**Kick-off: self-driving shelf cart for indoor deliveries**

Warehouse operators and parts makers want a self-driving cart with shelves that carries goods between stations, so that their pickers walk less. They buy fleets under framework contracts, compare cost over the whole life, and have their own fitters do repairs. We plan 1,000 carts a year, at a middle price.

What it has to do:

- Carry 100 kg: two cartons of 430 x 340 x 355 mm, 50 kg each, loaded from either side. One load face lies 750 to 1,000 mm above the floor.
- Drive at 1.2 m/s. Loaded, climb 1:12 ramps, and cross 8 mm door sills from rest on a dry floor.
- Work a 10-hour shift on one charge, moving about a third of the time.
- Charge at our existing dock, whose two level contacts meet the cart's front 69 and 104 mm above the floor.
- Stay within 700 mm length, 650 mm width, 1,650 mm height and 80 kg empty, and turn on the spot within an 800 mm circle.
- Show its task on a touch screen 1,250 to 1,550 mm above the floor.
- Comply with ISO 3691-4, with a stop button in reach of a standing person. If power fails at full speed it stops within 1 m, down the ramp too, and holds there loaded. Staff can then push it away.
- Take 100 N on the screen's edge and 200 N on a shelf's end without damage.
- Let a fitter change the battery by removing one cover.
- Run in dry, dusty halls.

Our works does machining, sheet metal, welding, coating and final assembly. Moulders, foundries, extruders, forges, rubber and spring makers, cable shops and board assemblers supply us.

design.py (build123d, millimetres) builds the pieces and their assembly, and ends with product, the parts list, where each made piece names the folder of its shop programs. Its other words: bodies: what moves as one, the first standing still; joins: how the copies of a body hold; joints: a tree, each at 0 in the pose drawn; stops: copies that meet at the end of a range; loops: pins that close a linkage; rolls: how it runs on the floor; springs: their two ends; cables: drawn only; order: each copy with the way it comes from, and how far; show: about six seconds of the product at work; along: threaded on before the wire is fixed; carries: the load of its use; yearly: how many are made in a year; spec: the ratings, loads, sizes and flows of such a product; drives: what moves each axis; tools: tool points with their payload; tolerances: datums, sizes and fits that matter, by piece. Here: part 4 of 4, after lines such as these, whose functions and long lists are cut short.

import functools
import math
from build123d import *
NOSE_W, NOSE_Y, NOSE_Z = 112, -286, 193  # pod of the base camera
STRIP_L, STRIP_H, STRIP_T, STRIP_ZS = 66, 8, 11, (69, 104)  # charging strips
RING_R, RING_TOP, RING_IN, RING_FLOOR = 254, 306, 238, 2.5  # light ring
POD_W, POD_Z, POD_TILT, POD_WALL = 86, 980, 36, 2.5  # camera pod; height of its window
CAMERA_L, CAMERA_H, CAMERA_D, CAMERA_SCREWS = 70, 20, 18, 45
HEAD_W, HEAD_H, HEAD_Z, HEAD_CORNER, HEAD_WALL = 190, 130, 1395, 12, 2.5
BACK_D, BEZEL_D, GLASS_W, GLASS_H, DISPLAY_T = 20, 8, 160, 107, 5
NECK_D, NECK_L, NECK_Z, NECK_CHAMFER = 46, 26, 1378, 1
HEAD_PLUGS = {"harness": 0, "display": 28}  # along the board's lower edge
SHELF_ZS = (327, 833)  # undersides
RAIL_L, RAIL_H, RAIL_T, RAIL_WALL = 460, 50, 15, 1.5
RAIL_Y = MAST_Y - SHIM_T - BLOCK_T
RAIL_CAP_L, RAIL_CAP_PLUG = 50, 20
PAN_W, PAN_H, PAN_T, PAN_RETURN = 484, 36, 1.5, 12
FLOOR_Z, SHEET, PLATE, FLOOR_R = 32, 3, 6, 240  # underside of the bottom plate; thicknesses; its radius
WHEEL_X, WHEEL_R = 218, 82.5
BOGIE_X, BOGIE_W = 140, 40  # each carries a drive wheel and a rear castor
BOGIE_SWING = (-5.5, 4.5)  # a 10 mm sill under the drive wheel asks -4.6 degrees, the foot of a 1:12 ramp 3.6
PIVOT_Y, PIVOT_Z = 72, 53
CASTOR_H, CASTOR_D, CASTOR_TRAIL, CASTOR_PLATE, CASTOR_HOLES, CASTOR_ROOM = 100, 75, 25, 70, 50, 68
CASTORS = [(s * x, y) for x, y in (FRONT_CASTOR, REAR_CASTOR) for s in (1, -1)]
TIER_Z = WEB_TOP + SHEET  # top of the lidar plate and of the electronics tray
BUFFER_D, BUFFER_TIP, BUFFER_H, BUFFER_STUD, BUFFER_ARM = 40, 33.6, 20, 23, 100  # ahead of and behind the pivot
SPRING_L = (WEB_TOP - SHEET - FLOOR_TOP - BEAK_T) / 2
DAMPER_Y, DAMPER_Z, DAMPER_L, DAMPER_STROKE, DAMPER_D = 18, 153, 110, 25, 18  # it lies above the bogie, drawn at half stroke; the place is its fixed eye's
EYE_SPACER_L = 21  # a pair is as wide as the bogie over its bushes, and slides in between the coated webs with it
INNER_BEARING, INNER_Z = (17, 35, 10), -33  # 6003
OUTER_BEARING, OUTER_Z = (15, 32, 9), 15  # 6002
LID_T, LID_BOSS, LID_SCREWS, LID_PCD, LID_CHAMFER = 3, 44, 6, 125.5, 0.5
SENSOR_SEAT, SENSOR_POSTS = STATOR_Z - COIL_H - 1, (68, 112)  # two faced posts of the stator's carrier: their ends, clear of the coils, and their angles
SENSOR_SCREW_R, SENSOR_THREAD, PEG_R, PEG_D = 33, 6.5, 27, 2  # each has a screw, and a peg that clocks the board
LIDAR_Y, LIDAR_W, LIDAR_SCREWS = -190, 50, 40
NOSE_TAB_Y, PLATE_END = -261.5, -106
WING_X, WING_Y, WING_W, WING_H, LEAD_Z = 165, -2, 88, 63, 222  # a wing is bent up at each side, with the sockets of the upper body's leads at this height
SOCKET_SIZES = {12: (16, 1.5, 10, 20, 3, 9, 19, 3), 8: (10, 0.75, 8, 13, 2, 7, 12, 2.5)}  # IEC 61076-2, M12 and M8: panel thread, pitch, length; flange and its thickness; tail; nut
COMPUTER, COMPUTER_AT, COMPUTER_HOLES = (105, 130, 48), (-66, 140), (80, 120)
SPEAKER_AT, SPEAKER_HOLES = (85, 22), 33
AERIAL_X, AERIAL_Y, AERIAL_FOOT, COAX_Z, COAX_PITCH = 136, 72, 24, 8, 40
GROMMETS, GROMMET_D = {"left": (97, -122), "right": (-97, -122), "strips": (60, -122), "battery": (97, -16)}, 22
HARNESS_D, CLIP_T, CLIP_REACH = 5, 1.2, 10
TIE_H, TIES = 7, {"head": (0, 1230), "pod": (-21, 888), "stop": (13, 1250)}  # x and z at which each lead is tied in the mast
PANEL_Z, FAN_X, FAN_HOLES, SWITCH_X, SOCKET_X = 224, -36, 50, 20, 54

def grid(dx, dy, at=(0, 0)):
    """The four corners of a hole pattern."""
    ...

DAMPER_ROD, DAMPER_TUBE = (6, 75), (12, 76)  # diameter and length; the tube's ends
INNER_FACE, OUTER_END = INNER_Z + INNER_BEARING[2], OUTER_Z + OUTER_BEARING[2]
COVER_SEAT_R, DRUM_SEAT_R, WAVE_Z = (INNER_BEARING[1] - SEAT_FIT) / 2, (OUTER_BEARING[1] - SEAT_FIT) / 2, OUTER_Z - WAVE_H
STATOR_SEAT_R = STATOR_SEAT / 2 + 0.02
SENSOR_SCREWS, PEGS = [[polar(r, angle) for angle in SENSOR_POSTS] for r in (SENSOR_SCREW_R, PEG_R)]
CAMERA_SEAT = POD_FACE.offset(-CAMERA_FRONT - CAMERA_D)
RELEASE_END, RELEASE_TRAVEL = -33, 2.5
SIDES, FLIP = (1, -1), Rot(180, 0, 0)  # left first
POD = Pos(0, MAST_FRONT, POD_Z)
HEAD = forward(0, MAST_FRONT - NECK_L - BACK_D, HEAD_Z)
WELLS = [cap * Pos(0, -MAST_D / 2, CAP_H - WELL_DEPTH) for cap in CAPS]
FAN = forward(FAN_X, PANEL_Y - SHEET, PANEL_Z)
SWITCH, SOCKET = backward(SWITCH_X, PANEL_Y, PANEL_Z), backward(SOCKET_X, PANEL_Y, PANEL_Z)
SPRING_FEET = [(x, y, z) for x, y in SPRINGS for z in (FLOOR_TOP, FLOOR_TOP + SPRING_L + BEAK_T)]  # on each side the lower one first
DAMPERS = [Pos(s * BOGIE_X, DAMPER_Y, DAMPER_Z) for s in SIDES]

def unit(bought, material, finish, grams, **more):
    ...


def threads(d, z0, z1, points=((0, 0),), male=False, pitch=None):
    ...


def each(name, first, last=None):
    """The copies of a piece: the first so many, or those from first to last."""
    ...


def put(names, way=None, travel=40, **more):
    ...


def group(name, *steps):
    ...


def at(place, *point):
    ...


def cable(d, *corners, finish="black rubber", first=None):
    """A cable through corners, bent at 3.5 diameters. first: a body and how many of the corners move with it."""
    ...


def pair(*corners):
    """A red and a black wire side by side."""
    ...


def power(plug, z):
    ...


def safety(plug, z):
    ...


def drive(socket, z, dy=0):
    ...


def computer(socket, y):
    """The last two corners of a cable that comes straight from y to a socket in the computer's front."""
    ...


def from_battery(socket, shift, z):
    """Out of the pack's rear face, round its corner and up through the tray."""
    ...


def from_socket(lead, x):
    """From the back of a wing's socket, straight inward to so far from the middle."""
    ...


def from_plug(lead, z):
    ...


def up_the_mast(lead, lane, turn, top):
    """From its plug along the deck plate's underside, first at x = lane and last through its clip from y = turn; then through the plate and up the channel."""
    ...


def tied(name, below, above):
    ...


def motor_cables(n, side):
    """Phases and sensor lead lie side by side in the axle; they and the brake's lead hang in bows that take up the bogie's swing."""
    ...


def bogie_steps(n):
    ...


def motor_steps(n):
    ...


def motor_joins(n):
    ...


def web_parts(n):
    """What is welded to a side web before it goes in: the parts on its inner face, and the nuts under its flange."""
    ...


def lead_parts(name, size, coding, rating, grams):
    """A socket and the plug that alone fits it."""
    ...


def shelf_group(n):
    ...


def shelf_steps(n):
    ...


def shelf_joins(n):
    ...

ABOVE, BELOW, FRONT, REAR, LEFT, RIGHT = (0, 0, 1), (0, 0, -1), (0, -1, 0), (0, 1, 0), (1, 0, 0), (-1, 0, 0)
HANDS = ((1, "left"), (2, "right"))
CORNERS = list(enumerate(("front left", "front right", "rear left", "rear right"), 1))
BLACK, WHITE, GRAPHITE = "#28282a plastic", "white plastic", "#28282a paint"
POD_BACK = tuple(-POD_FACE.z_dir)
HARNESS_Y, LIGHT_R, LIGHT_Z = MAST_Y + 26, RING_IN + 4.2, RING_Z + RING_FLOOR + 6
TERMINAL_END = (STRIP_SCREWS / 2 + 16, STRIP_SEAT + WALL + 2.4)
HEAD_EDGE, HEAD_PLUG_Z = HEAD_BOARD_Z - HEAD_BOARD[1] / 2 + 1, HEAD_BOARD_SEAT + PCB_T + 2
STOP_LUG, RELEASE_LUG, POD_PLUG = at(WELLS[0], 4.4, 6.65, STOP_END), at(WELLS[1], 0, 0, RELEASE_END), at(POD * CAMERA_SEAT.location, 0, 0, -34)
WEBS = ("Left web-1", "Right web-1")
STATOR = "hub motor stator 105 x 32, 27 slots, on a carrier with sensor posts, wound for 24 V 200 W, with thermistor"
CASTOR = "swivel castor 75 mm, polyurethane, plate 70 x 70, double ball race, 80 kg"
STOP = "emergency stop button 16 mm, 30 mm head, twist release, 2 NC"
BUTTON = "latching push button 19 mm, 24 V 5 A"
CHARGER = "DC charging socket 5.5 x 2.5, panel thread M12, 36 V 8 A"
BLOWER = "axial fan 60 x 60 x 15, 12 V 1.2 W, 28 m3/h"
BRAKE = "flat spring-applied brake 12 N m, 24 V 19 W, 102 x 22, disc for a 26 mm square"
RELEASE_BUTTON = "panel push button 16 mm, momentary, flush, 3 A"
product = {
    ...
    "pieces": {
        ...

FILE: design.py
        "Damper spacer": unit(f"shock absorber eye spacer for a 10 mm eye and an M6 screw, 14 x {EYE_SPACER_L}, aluminium", "aluminium", "aluminium", 5.7),
        "Thumb screw": unit("knurled thumb screw M5 x 10, with collar, head 20 x 11.5", "stainless steel 303", "stainless steel", 15.4, threads=threads(5, 0, -10, male=True)),
        "Slot nut": unit("T-slot nut for profile, slot 8, M6, drop-in with ball, steel", "steel", "zinc steel", 13.8, threads=threads(6, 1.2, -6.4)),
        "Pivot bush": unit("flanged plain bush 16 x 18 x 12, flange 24, plastic", "plastic", "dark grey plastic", 1.2),
        "Wave washer": unit("wave spring washer 19.8 x 15.4 x 0.25, 50 N", "spring steel", "blackened steel", 0.24, flexible=True),
        "Cap sleeve": unit("compression limiter for M6, 8 x 6.6 x 2.6", "steel", "zinc steel", 0.3),
        "Strip sleeve": unit("round spacer M3 x 3, bore 3.2, outside 5, brass", "brass", "nickel", 0.3),
        "Cable clip": unit("nylon P-clip 5 mm, 10 wide, M4, black", "PA6", BLACK, 0.5, flexible=True),
        **lead_parts("Stop", 12, "B, 5 pins", "60 V, 4 A", (20, 23)),
        **lead_parts("Pod", 12, "X, 8 pins, shielded", "50 V, 0.5 A", (20, 35)),
        **lead_parts("Head", 12, "D, 4 pins", "250 V, 4 A", (20, 23)),
        **lead_parts("Release", 8, "A, 4 pins", "30 V, 3 A", (5.6, 6)),
        **lead_parts("Light", 8, "A, 3 pins", "60 V, 3 A", (5.6, 6)),
        **{name: unit(f"panel nut M{d} x {pitch}, {flats} across, brass", "brass", "nickel", grams, threads=threads(d, 0, height, pitch=pitch))
           for name, size, grams in (("Large socket nut", 12, 2.8), ("Small socket nut", 8, 1)) for d, pitch, *_, flats, height in [SOCKET_SIZES[size]]},
        "Tie mount": unit("adhesive cable tie mount 19 x 19 with cable tie 2.5 x 100", "PA6", BLACK, 1.2),
        "Axle bush": unit("nylon push-in cable bush for a 9 mm hole, 10 long", "PA6", BLACK, 0.3),
        "Bump buffer": unit("rubber foot with stud 40 x 20, M8 x 23, 75 kg", "rubber", "black rubber", 48, threads=threads(8, 0, BUFFER_STUD, male=True)),
        "Grommet": unit("nylon snap bushing for a 22 mm hole, 3 mm panel", "PA6", BLACK, 1),
        **{name: unit("nylon push-in cable bush for a 14 mm hole, 10 long", "PA6", BLACK, 0.6) for name in ("Neck bush", "Brake bush")},
        "Ring terminal": unit("insulated ring lug M3 for 2.5 mm2", "copper", "tin", 1),
        "Stator": unit(STATOR, "electrical steel", "steel", 940, threads=threads(3, SENSOR_SEAT, SENSOR_SEAT + SENSOR_THREAD, SENSOR_SCREWS)),
        "Stator winding": unit(STATOR, "copper", "copper", 430),
        "Magnet ring": unit("hub motor rotor ring 117 x 106 x 36, 30 NdFeB magnets on a steel yoke", "steel", "nickel", 515),
        "Encoder ring": unit("magnetic encoder ring 58 x 44 x 1.5, 40 pole pairs, plastic-bonded", "ferrite", "dark grey plastic", 6),
        "Brake body": unit(BRAKE, "steel", "zinc steel", 980),
        "Brake disc": unit(BRAKE, "friction lining", "dark grey plastic", 42),
        "Castor plate": unit(CASTOR, "steel", "zinc steel", 150),
        "Castor fork": unit(CASTOR, "steel", "zinc steel", 170),
        "Castor wheel": unit(CASTOR, "polyurethane", BLACK, 100),
        "Battery": unit("LiFePO4 battery pack 25.6 V 30 Ah, 40 A, with BMS protection, thermistor and CAN gauge", "cells", "#23406e plastic", 7000),
        "Motor drive": unit("two-channel servo drive for hub motors, 24 V, 2 x 15 A, 30 A peak, CAN", "aluminium", "dark grey paint", 430),
        "Computer": unit("navigation computer with IMU and Wi-Fi, 12 V 25 W", "aluminium", "aluminium", 750),
        "Aerial": unit("Wi-Fi stub aerial 2.4 and 5 GHz, 24 x 80, adhesive foot, SMA lead", "plastic", BLACK, 25),
        "Lidar": unit("2D lidar 270 degrees, 25 m, 12 V 2 W", "plastic", "#101012 plastic", 150, threads=threads(3, 0, 7, grid(LIDAR_SCREWS, LIDAR_SCREWS))),
        "Depth camera": unit("stereo depth camera, USB 3, 5 V 2 W", "aluminium", "#101012 paint", 60, threads=threads(3, 0, 6, [(s * CAMERA_SCREWS / 2, 0) for s in SIDES])),
        "Display": unit("7.5 inch touch panel with its own tablet processor, USB 2, 5 V 5 W", "glass", "#1c1c20 plastic", 210),
        "Light strip": unit("flexible LED strip, blue, 12 V 3 W", "polyimide", "#1fc4f4 plastic", 20, flexible=True),
        "Speaker": unit("square-frame loudspeaker 40 mm, 8 ohm, 3 W", "steel", "blackened steel", 44),
        "Fan frame": unit(BLOWER, "PBT", BLACK, 24),
        "Fan rotor": unit(BLOWER, "PBT", BLACK, 17),
        "Stop body": unit(STOP, "PA6", "#e8b820 plastic", 5, threads=threads(16, -0.5, -9.5, male=True, pitch=1)),
        "Stop head": unit(STOP, "PA6", "#d8281e plastic", 6),
        "Stop nut": unit(STOP, "PA6", BLACK, 1.5, threads=threads(16, -2, -6, pitch=1)),
        "Stop contacts": unit(STOP, "PA6", BLACK, 5),
        "Power button": unit(BUTTON, "stainless steel", "steel", 16, threads=threads(19, 0, -14, male=True, pitch=1)),
        "Power plunger": unit(BUTTON, "stainless steel", "steel", 4),
        "Power button nut": unit(BUTTON, "brass", "nickel", 3, threads=threads(19, -SHEET, -SHEET - 3, pitch=1)),
        "Release button": unit(RELEASE_BUTTON, "stainless steel", "steel", 13.7, threads=threads(16, 0, -15, male=True, pitch=1)),
        "Release plunger": unit(RELEASE_BUTTON, "stainless steel", "steel", 2.3),
        "Release button nut": unit(RELEASE_BUTTON, "brass", "nickel", 2.4, threads=threads(16, -2, -5, pitch=1)),
        "Charge socket": unit(CHARGER, "brass", "nickel", 8, threads=threads(12, 0, -14, male=True, pitch=1)),
        "Charge socket nut": unit(CHARGER, "brass", "nickel", 2, threads=threads(12, -SHEET, -SHEET - 4, pitch=1)),
        "Carton": unit("corrugated carton 430 x 340 x 355", "card", "#c39466 paint", 550, prop=True),
    },
    "bodies": {
        "frame": ["Bottom plate-1"],
        **{f"{side} bogie": [f"{name}-{n}" for name in ("Bogie", "Axle clamp", "Axle", "Axle bush", "Stator", "Stator winding", "Sensor board", "Cover bearing inner", "Drum bearing inner", "Wave washer",
                                                       "Brake body", "Castor pad", "Spring pin", "Damper pin")] + [f"Castor plate-{n + 2}"]
           + [copy for name in ("Pivot bush", "Bump buffer", "Brake screw", "Pad screw", "Sensor screw") for copy in each(name, 2 * n - 1, 2 * n)]
           + each("Castor screw", 2 * n + 7, 2 * n + 8) + each("Clamp screw", 4 * n - 3, 4 * n) for n, side in HANDS},
        **{f"{side} wheel": [f"{name}-{n}" for name in ("Drum", "Magnet ring", "Tyre", "Motor cover", "Encoder ring", "Cover bearing outer", "Drum bearing outer", "Brake disc")]
           + each("Motor screw", LID_SCREWS * (n - 1) + 1, LID_SCREWS * n) for n, side in HANDS},
        **{f"{side} damper {part}": [f"Damper {part}-{n}"] for n, side in HANDS for part in ("tube", "rod")},
        **{f"{corner} fork": [f"Castor fork-{n}"] for n, corner in CORNERS},
        **{f"{corner} castor": [f"Castor wheel-{n}"] for n, corner in CORNERS},
        "stop head": ["Stop head-1"], "power plunger": ["Power plunger-1"], "release plunger": ["Release plunger-1"], "fan rotor": ["Fan rotor-1"],
    },
    "joins": [
        *[[part, "Bottom plate-1", "weld"] for part in (*WEBS, "Bulkhead-1", *each("Outer web", 2), *each("Cover nut", 9), *each("Tray nut", 2), *each("Spring nut", 4))],
        *[[part, "Bulkhead-1", "weld"] for part in (*WEBS, "Front bridge-1", *each("Outer web", 2))],
        *[[part, web, "weld"] for n, web in enumerate(WEBS, 1) for part in ("Front bridge-1", f"Outer web-{n}", *sum(web_parts(n), []))],
        *[[f"Brake bush-{n}", web, "press"] for n, web in enumerate(WEBS, 1)],
        *motor_joins(1), *motor_joins(2), *shelf_joins(1), *shelf_joins(2),
        *[[stud, "Battery tray-1", "press"] for stud in each("Strap stud", 4)],
        *[[stud, plate, "press"] for n, plate in enumerate(("Camera bracket-1", "Neck plate-1"), 1) for stud in each("Post stud", 4 * n - 3, 4 * n)],
        *[[nut, "Electronics tray-1", "press"] for nut in each("Unit nut", 14) + each("Standoff", 8)],
        *[[grommet, "Lidar plate-1", "snap"] for grommet in each("Grommet", 3)], ["Grommet-4", "Electronics tray-1", "snap"],
        *[[aerial, "Electronics tray-1", "glue"] for aerial in each("Aerial", 2)],
        *[[f"Tie mount-{n}", wall, "glue"] for n, wall in enumerate(("Head cover-1", "Camera cover-1", "Mast core-1"), 1)],
        *[[insert, f"Light ring-{n}", "press"] for n in (1, 2) for insert in each("Ring insert", 4 * n - 3, 4 * n)],
        *[[f"Dowel-{n}", "Mast core-1" if n < 3 else "Column core-1", "press"] for n in (1, 2, 3, 4)],
        *[[f"Side window-{n}", "Rear shell-1", "glue"] for n in (1, 2)],
        *[[f"Light strip-{n}", f"Light ring-{n}", "glue"] for n in (1, 2)],
        ["Battery pad-1", "Battery-1", "glue"], ["Fan filter-1", "Electronics tray-1", "glue"], ["Camera window-1", "Front shell-1", "glue"], ["Camera window-2", "Camera hood-1", "glue"],
        ["Display-1", "Screen bezel-1", "glue"],
        ["Neck plate-1", "Head cover-1", "glue"], ["Screen plate-1", "Screen back-1", "glue"], *[[bush, "Neck-1", "press"] for bush in each("Neck bush", 2)],
    ],
    "joints": [
        *[{"name": f"{side} suspension", "type": "hinge", "on": "frame", "moves": f"{side} bogie", "at": [SIDES[n - 1] * BOGIE_X, PIVOT_Y, PIVOT_Z], "axis": [1, 0, 0], "range": list(BOGIE_SWING)} for n, side in HANDS],
        *[{"name": f"{side} damper eye", "type": "hinge", "on": "frame", "moves": f"{side} damper tube", "at": list(at(DAMPERS[n - 1], 0, 0, 0)), "axis": [1, 0, 0]} for n, side in HANDS],
        *[{"name": f"{side} damper", "type": "slide", "on": f"{side} damper tube", "moves": f"{side} damper rod", "at": list(at(DAMPERS[n - 1], 0, DAMPER_TUBE[1], 0)), "axis": [0, 1, 0],
           "range": [-DAMPER_STROKE / 2, DAMPER_STROKE / 2]} for n, side in HANDS],
        *[{"name": f"{side} drive", "type": "hinge", "on": f"{side} bogie", "moves": f"{side} wheel", "at": [SIDES[n - 1] * WHEEL_X, 0, WHEEL_R], "axis": [1, 0, 0]} for n, side in HANDS],
        *[{"name": f"{corner} swivel", "type": "hinge", "on": carrier, "moves": f"{corner} fork", "at": [x, y, CASTOR_H], "axis": [0, 0, 1]}
          for (n, corner), (x, y), carrier in zip(CORNERS, CASTORS, ("frame", "frame", "left bogie", "right bogie"))],
        *[{"name": f"{corner} roller", "type": "hinge", "on": f"{corner} fork", "moves": f"{corner} castor", "at": [x, y + CASTOR_TRAIL, CASTOR_D / 2], "axis": [1, 0, 0]} for (n, corner), (x, y) in zip(CORNERS, CASTORS)],
        {"name": "stop", "type": "slide", "on": "frame", "moves": "stop head", "at": list(at(WELLS[0], 0, 0, 5)), "axis": [0, 0, -1], "range": [0, 4]},
        {"name": "power", "type": "slide", "on": "frame", "moves": "power plunger", "at": list(at(SWITCH, 0, 0, 0)), "axis": [0, -1, 0], "range": [0, 2]},
        {"name": "release", "type": "slide", "on": "frame", "moves": "release plunger", "at": list(at(WELLS[1], 0, 0, 2)), "axis": [0, 0, -1], "range": [0, RELEASE_TRAVEL]},
        {"name": "fan", "type": "hinge", "on": "frame", "moves": "fan rotor", "at": list(at(FAN, 0, 0, 10)), "axis": [0, 1, 0]},
    ],
    # The motor's press seats are drawn at the middle of their bands: JS7 on a bearing's seat is N7 on the bearing's size.
    "tolerances": {"Motor cover": {"features": [{"at": [0, 0, (INNER_Z + INNER_FACE) / 2], "d": 2 * COVER_SEAT_R, "size": "JS7", "ra": 0.8}]},
                   "Drum": {"features": [{"at": [0, 0, (OUTER_Z + OUTER_END) / 2], "d": 2 * DRUM_SEAT_R, "size": "JS7", "ra": 0.8}]},
                   "Axle": {"features": [{"at": [0, 0, WAVE_Z / 2], "d": 2 * STATOR_SEAT_R, "size": "js7"}]}},
    "stops": [{"joint": f"{side} suspension", "at": end, "between": [buffer, WEBS[n - 1]]} for n, side in HANDS for end, buffer in zip(BOGIE_SWING, each("Bump buffer", 2 * n - 1, 2 * n))],
    "loops": [{"between": [f"{side} damper rod", f"{side} bogie"], "at": list(at(DAMPERS[n - 1], 0, DAMPER_L, 0)), "axis": [1, 0, 0]} for n, side in HANDS],
    "springs": [{"copy": f"Bogie spring-{k}", "from": [foot, [x, y, z]], "to": [head, [x, y, z + SPRING_L]]}
                for k, ((x, y, z), (foot, head)) in enumerate(zip(SPRING_FEET, [ends for n, side in HANDS for ends in (("frame", f"{side} bogie"), (f"{side} bogie", "frame"))]), 1)],
    "rolls": {"along": [0, -1, 0], "wheels": [[f"{side} drive", f"Tyre-{n}"] for n, side in HANDS] + [[f"{corner} roller", f"Castor wheel-{n}"] for n, corner in CORNERS]},
    "drives": [{"joint": f"{side} drive", "by": [f"Stator-{n}", f"Magnet ring-{n}"], "rated": 7.4, "peak": 20, "speed": 834, "brake": True} for n, side in HANDS],
    # On a cross slope it stands on all wheels to 22 degrees empty and 12 loaded. Loaded, its front castors stay down to 1.28 m/s2, or 7.4 degrees facing up a slope;
    # beyond that springs (6.6 N m a degree) and dampers take the body, and set it down again at 0.1 m/s at most, on a 1:12 ramp too.
    # The controller speeds up at 0.5 m/s2, and at 0.3 up a ramp; it backs at 0.3 m/s, from which even the spring brakes lift the castors only 2 mm.
    "tools": [{"on": f"Shelf pan-{n}", "at": [0, 0, z + PAN_H], "payload_kg": 50} for n, z in enumerate(SHELF_ZS, 1)],
    "carries": [{"on": [pan], "newtons": 490} for pan in each("Shelf pan", 2)],
    # Rails
    #   25.6 V, 40 A: the battery, into the power board. The strips or the rear socket charge it at 5 A, through a diode each and a 7.5 A fuse.
    #   25.6 V drive rail, 25 A fuse: through relays K1 and K2 in series to the motor drive (16 A with both motors at their 200 W).
    #     K1 closes first, K3 charges the drive through a 25 ohm thermistor (1.2 A at most), K2 closes and K3 opens. The rail is read behind each, so a welded contact bars the next start.
    #   25.6 V control rail, 5 A fuse: through the power button it feeds the converter and both stop channels, and through the release button the brakes.
    #   12 V, 5 A: step-down converter on the power board, for computer, lidar, head, light strips and fan.
    #   5 V, 2 A: converter on the head board, for the touch panel. 3.3 V, 0.5 A: regulator on the safety board. 5 V, 0.1 A: from the motor drive, for the sensor boards.
    # Loads and inputs
    #   Hub motors: one channel of the motor drive each, by a phase cable through the axle. The drive does the braking in service.
    #   Hall latches and encoders: the drive's sensor inputs, by the lead beside each phase cable.
    #   Brakes, 12 N m and 0.8 A each: from behind K1 through a 3 A fuse and the power board's brake switch, by a lead each; it holds them open at half voltage. Springs close them without power.
    #   Stop button, by the mast harness: a stop of category 1. The safety board reads both contacts, has the drive brake to rest and closes the brakes. 0.9 s after its contact opens,
    #     each channel by itself cuts the drive rail and the brakes' current: the first by K1, the second by K2 and the brake switch. The second drops K3 at once.
    #   Release button, on the rear column: opens the brakes for pushing by hand only while it is held down, also with the power off, and bars the relays.
    #   Strips and socket: read ahead of their diodes by the safety board, which reports the dock and bars the relays while the cord is in. A bleeder holds the idle one low.
    #   Battery: its management board gives charge, current and temperature on the CAN bus, which runs from computer to safety board to motor drive.
    #   Lidar, both depth cameras and head: the computer, one cable each for supply and data. Aerials: its two SMA sockets.
    #   Light strips and fan: low-side switches of the safety board; the speaker: its amplifier.
    # A cable holds all the cores of its plug, and is drawn without the plug's housing
    "cables": [
        *motor_cables(1, "left"), *motor_cables(2, "right"),
        cable(7, *from_battery("power", 3, 232), *power("battery", 232), finish="red rubber"),
        cable(3, *from_battery("data", -5, 214), *safety("battery", 214), finish="grey plastic"),
        cable(7, *power("drive", 238)[::-1], *drive("supply", 238), finish="red rubber"),
        # The strips' wires have a bow that lets the front shell be drawn off.
        *[cable(3, (*TERMINAL_END, z), (50 + 4 * k, TERMINAL_END[1] + 1, z), (50 + 4 * k, -255, 140 + 4 * k), (-70, -215, 140 + 4 * k), (-70, -150, 140 + 4 * k),
                *[(GROMMETS["strips"][0] + 4 * k - 2, GROMMETS["strips"][1], h) for h in (140 + 4 * k, 216)], (116 + 4 * k, -60, 216), (116 + 4 * k, 110, 216),
                *[(x + 5 * k - 2.5, y, h) for x, y, h in power("strips", 216)], finish=colour)
          for k, (z, colour) in enumerate(zip(STRIP_ZS[::-1], ("red rubber", "black rubber")))],
        cable(3.5, at(SOCKET, 0, 0, -18.5), at(SOCKET, 0, 0, -32), *power("socket", PANEL_Z)),
        cable(3, at(SWITCH, 0, 0, -24), at(SWITCH, 0, 0, -36), *power("button", PANEL_Z)),
        cable(4, *power("computer", 248)[::-1], (*computer("supply", 56)[0][:2], 248), *computer("supply", 56)),
        cable(5, *power("safety", 224)[::-1], *safety("power", 224)),
        cable(3, *safety("computer", 226)[::-1], (computer("bus", 45)[0][0], 45, 226), *computer("bus", 45), finish="grey plastic"),
        cable(3, *safety("drive", 225)[::-1], *drive("bus", 225), finish="grey plastic"),
        *pair(at(FAN, 30, -24, 7), at(FAN, 39, -24, 7), *safety("fan", PANEL_Z - 24)),
        *pair((SPEAKER_AT[0] - 15, SPEAKER_AT[1], TIER_Z + 14), (SPEAKER_AT[0] - 30, SPEAKER_AT[1], TIER_Z + 14), *safety("speaker", 203)),
        cable(4, (0, LIDAR_Y + 31, TIER_Z + 14), (0, -120, TIER_Z + 14), (-82, -120, TIER_Z + 14), (-82, 0, TIER_Z + 14), *computer("lidar", 30), finish="grey plastic"),
        cable(3, (-CAMERA_L / 2, NOSE_TAB_Y - 9, NOSE_Z), (-46, NOSE_TAB_Y - 9, NOSE_Z), (-46, -170, NOSE_Z), (-122, -140, NOSE_Z), (-122, 0, NOSE_Z), *computer("base", 30)),
        *[cable(1.8, *[(x, y, TIER_Z + COAX_Z) for x, y in ((s * (AERIAL_X - AERIAL_FOOT / 2), AERIAL_Y), *way, (COMPUTER_AT[0] + s * COAX_PITCH / 2, COMPUTER_AT[1] - COMPUTER_HOLES[1] / 2))])
          for s, way in ((1, [(116, AERIAL_Y), (112, 50), (66, 50), (56, AERIAL_Y), (COMPUTER_AT[0] + COAX_PITCH / 2, AERIAL_Y)]), (-1, [(COMPUTER_AT[0] - COAX_PITCH / 2, AERIAL_Y)]))],
        # From the sockets on the tray's wings to its units
        cable(HARNESS_D, *from_socket("head", 108), *computer("head", 30)),
        cable(HARNESS_D, *from_socket("pod", 92), *computer("pod", 30)),
        cable(4, *from_socket("stop", 108), (108, 20, 252), *power("stop", 252), finish="yellow plastic"),
        cable(3, *from_socket("release", 130), (130, 0, 260), *power("release", 260)),
        *pair(*from_socket("left lights", 140), *safety("left lights", LEAD_Z)),
        *pair(*from_socket("right lights", 135), (-120, 28, 236), *safety("right lights", 236)),
        # The upper body's leads. Head, pod and buttons come with theirs, which drop down the channel ahead of them.
        cable(HARNESS_D, *up_the_mast("head", 122, -130, 500), (20, -244, 700), (20, -244, 1100), *tied("head", 30, 30), (0, -250, 1320), (0, -250, NECK_Z - 1.5),
              at(HEAD, 0, NECK_Z - 1.5 - HEAD_Z, HEAD_PLUG_Z), at(HEAD, HEAD_PLUGS["harness"], HEAD_EDGE, HEAD_PLUG_Z)),
        cable(4, *up_the_mast("pod", 135, -142, 780), *tied("pod", 20, 20), (TIES["pod"][0], POD_PLUG[1], POD_Z - 25), *[(x, POD_PLUG[1], POD_PLUG[2] + 34) for x in (TIES["pod"][0], 14)],
              POD_PLUG, at(POD * CAMERA_SEAT.location, 0, 0, 0)),
        # Each button's lead has a loop that lets its cap be lifted.
        cable(HARNESS_D, *up_the_mast("stop", 135, -142, 400), *tied("stop", 700, 15), (17, -231.4, 1300), (17, -231.4, 1330), (-19, -233.5, 1330), (-19, -236, 1292), (19, -239, 1292), (19, -240, 1335),
              (*STOP_LUG[:2], 1365), STOP_LUG, finish="yellow plastic"),
        cable(4, *up_the_mast("release", 122, 145, 790), (-20, 240, 790), (-20, 244, 750), (20, 248, 750), (20, 250, 795), (*RELEASE_LUG[:2], 822), RELEASE_LUG),
        cable(3, *[at(HEAD, HEAD_PLUGS["display"], y, z) for y, z in ((HEAD_EDGE, HEAD_PLUG_Z), (-15, HEAD_PLUG_Z), (-30, BEZEL_D - HEAD_WALL - DISPLAY_T))], finish="grey plastic"),
        *[wire for s, side in zip(SIDES, ("left", "right")) for wire in
          pair((s * LIGHT_R, -s * 10, LIGHT_Z), (s * LIGHT_R, -s * 2, LIGHT_Z), (s * LIGHT_R, -s * 2, RING_TOP + 5), *from_plug(f"{side} lights", RING_TOP + 5)[::-1])],
    ],
    "order": [
        put("Bottom plate-1"), put(each("Cover nut", 9) + each("Spring nut", 4), ABOVE, 10), put(each("Tray nut", 2), BELOW, 10), put("Bulkhead-1", ABOVE, 10), put(each("Outer web", 2), ABOVE, 70),
        *[step for n, (web, inside) in enumerate(zip(WEBS, (RIGHT, LEFT)), 1) for step in (
            group(f"web {n}", put(web), put(web_parts(n)[0], inside, 10), put(web_parts(n)[1], BELOW, 10)), put(f"@web {n}", ABOVE, 150))],
        put("Front bridge-1", FRONT, 150), put(each("Shell pin", 2), BELOW, 15),
        *bogie_steps(1), *bogie_steps(2), *motor_steps(1), *motor_steps(2),
        *[put([f"Castor plate-{n}", f"Castor fork-{n}", f"Castor wheel-{n}"], BELOW, 110) for n, corner in CORNERS], put(each("Castor screw", 12) + each("Pad screw", 4), BELOW, 120),
        group("tier", put("Lidar plate-1"), put(each("Grommet", 3), ABOVE, 10), put("Depth camera-1", FRONT, 10), put(each("Base camera screw", 2), REAR, 15), put("Lidar-1", ABOVE), put(each("Lidar screw", 4), BELOW, 15)),
        put("@tier", ABOVE, 20), put(each("Plate screw", 4), ABOVE, 20),
        put("Wheel cover-1", LEFT, 100), put("Wheel cover-2", RIGHT, 100), put(each("Skirt screw", 4, 7), BELOW), put(each("Stay screw", 4), ABOVE, 100),
        group("pack", put("Battery tray-1"), put(each("Strap stud", 4), BELOW, 15), put("Battery-1", ABOVE, 50), put("Battery pad-1", ABOVE, 10), put("Battery strap-1", ABOVE, 140), put(each("Strap nut", 4), ABOVE, 140)),

        put("@pack", REAR, 430), put(each("Thumb screw", 2), ABOVE, 150),  # its two leads are plugged into its rear face last of all
        group("electronics", put("Electronics tray-1"), put(each("Unit nut", 8) + each("Standoff", 8), BELOW, 15), put(each("Unit nut", 9, 12), REAR, 10), put(each("Unit nut", 13, 14), FRONT, 10),
              put("Grommet-4", ABOVE, 10), put(["Fan frame-1", "Fan rotor-1"], FRONT, 20), put(each("Fan screw", 4), FRONT, 30), put("Fan filter-1", REAR, 15),
              put(["Power button-1", "Power plunger-1"], REAR, 30), put("Charge socket-1", REAR, 25), put(["Power button nut-1", "Charge socket nut-1"], FRONT, 30),
              put(["Stop socket-1", "Release socket-1", "Light socket-1"], RIGHT, 15), put(["Large socket nut-1", *each("Small socket nut", 2)], LEFT, 15),
              put(["Pod socket-1", "Head socket-1", "Light socket-2"], LEFT, 15), put([*each("Large socket nut", 2, 3), "Small socket nut-3"], RIGHT, 15),
              put(["Motor drive-1", "Computer-1", "Power board-1", "Safety board-1", "Speaker-1", *each("Aerial", 2)], ABOVE, 90),
              put(each("Unit screw", 8) + each("Board screw", 8) + each("Speaker screw", 4), ABOVE, 90)),
        put("@electronics", ABOVE, 90), put(each("Tray screw", 4), ABOVE, 90),  # then all leads of the chassis are plugged in, with nothing above them
        group("mast", put("Mast core-1"), put(each("Dowel", 2), BELOW, 15), put("Tie mount-3", FRONT)), group("column", put("Column core-1"), put(each("Dowel", 3, 4), BELOW, 15)),
        group("hood", put("Camera hood-1"), put("Camera window-2", REAR, 30)),
        group("camera", put("Camera bracket-1"), put(each("Post stud", 4), FRONT, 15), put("Depth camera-2", FRONT), put(each("Pod camera screw", 2), POD_BACK, 15)),
        group("pod", put("Camera cover-1"), put("Tie mount-2", REAR, 60), put("@camera", REAR, 70), put("@hood", FRONT, 30), put(each("Hood screw", 2), REAR, 60), put(each("Mast post", 4), REAR, 45)),
        group("screen", put("Screen bezel-1"), put("Display-1", REAR, 20)),
        group("neck plate", put("Neck plate-1"), put(each("Post stud", 5, 8), FRONT, 15)),
        group("head", put("Head cover-1"), put("Tie mount-1", REAR, 60), put("@neck plate", REAR, 60), put("Neck-1", FRONT, 10), put(each("Neck screw", 4), REAR, 60), put("Neck bush-1", REAR, 60),
              put(each("Mast post", 5, 8), REAR, 45), put("Screen back-1", FRONT, 10), put("Screen plate-1", FRONT, 20), put(each("Neck screw", 5, 8), FRONT, 30), put("Neck bush-2", FRONT, 30),
              put("Head board-1", FRONT, 20), put(each("Head board screw", 4), FRONT, 25), put("@screen", FRONT, 15), put(each("Screen screw", 4), REAR, 30)),
        group("stop cap", put("Mast cap-1"), put(["Stop body-1", "Stop head-1"], ABOVE, 25), put("Stop nut-1", BELOW, 20), put("Stop contacts-1", BELOW, 20)),
        group("release cap", put("Mast cap-2"), put(["Release button-1", "Release plunger-1"], ABOVE, 45), put("Release button nut-1", BELOW, 35)),
        *[group(f"ring {n}", put(f"Light ring-{n}"), put(each("Ring insert", 4 * n - 3, 4 * n), BELOW, 10), put(f"Light strip-{n}", ABOVE, 25)) for n in (1, 2)],
        shelf_group(1), shelf_group(2),
        # The upper body is built and dressed on a stand. For work on the tray it comes off again as one: six plugs, and four screws from below.
        group("upper body", put("Deck plate-1"), put(each("Deck beam", 2), ABOVE, 10), put(each("Beam screw", 10), BELOW, 30), put("@mast", ABOVE, 45), put("@column", ABOVE, 45), put(each("Mast screw", 8), BELOW, 30),
              put(each("Pillar", 4), BELOW, 20), put(each("Pillar screw", 5, 8), ABOVE, 60), put("Deck cover-1", ABOVE, 1120), put(each("Deck screw", 4), ABOVE),
              put(["Foot cover-1", "Mast cover-2"], ABOVE, 1100), put(["Mast cover-1", "Mast cover-3"], ABOVE, 830), put("@pod", ABOVE, 560), put("@head", ABOVE, 290), put(each("Post screw", 8), REAR, 20),
              put(each("Slot nut", 16), ABOVE, 1100), put("@stop cap", ABOVE, 80), put("@release cap", ABOVE, 30), put(each("Cap sleeve", 4), ABOVE, 50), put(each("Cap screw", 4), ABOVE, 50),
              put(each("Cable clip", 4), BELOW, 20), put(each("Clip screw", 4), BELOW, 15), *shelf_steps(1), *shelf_steps(2),
              put("@ring 1", FRONT, 300), put("@ring 2", REAR, 300), put(each("Ring screw", 8), BELOW, 20)),
        put("@upper body", ABOVE, 100), put(each("Pillar screw", 4), BELOW, 180),
        put(["Stop plug-1", "Release plug-1", "Light plug-1"], LEFT, 90), put(["Pod plug-1", "Head plug-1", "Light plug-2"], RIGHT, 90),
        group("front shell", put("Front shell-1"), put("Camera window-1", REAR, 30), put(each("Charging strip", 2), FRONT, 20), put(each("Strip sleeve", 2), REAR, 20),
              put(each("Ring terminal", 2), REAR, 20), put(each("Strip screw", 4), REAR, 20)),
        put("@front shell", FRONT, 300), put(each("Skirt screw", 3), BELOW),
        group("rear shell", put("Rear shell-1"), put("Side window-1", RIGHT, 20), put("Side window-2", LEFT, 20)), put("@rear shell", REAR, 300), put(each("Shell screw", 2), REAR, 20),
        put(each("Carton", 2), LEFT, 520),
    ],
    "show": [
        {"move": {"power": 2}, "seconds": 0.3},
        {"light": True, "seconds": 0.4},
        {"move": {"roll": 900, "fan": 1440}, "seconds": 2},
        {"move": {f"{corner} swivel": 180 for n, corner in CORNERS}, "seconds": 0.8},
        {"move": {"roll": 0, "fan": 2880}, "seconds": 2},
        {"move": {"stop": 4}, "seconds": 0.4},
    ],
    "spec": {"grams": 67000, "volts": 25.6, "watts": 72, "run_hours": 10,
             "loads": [{"on": "Screen bezel-1", "newtons": 100, "way": [0, 1, 0], "at": list(at(HEAD, HEAD_W / 2 - 8, 0, BEZEL_D))},
                       {"on": "Rail cap-5", "newtons": 200, "way": [0, 1, 0], "at": [RAIL_L / 2 + RAIL_CAP_L - 10, -RAIL_Y, SHELF_ZS[1] + RAIL_H / 2]}]},
}
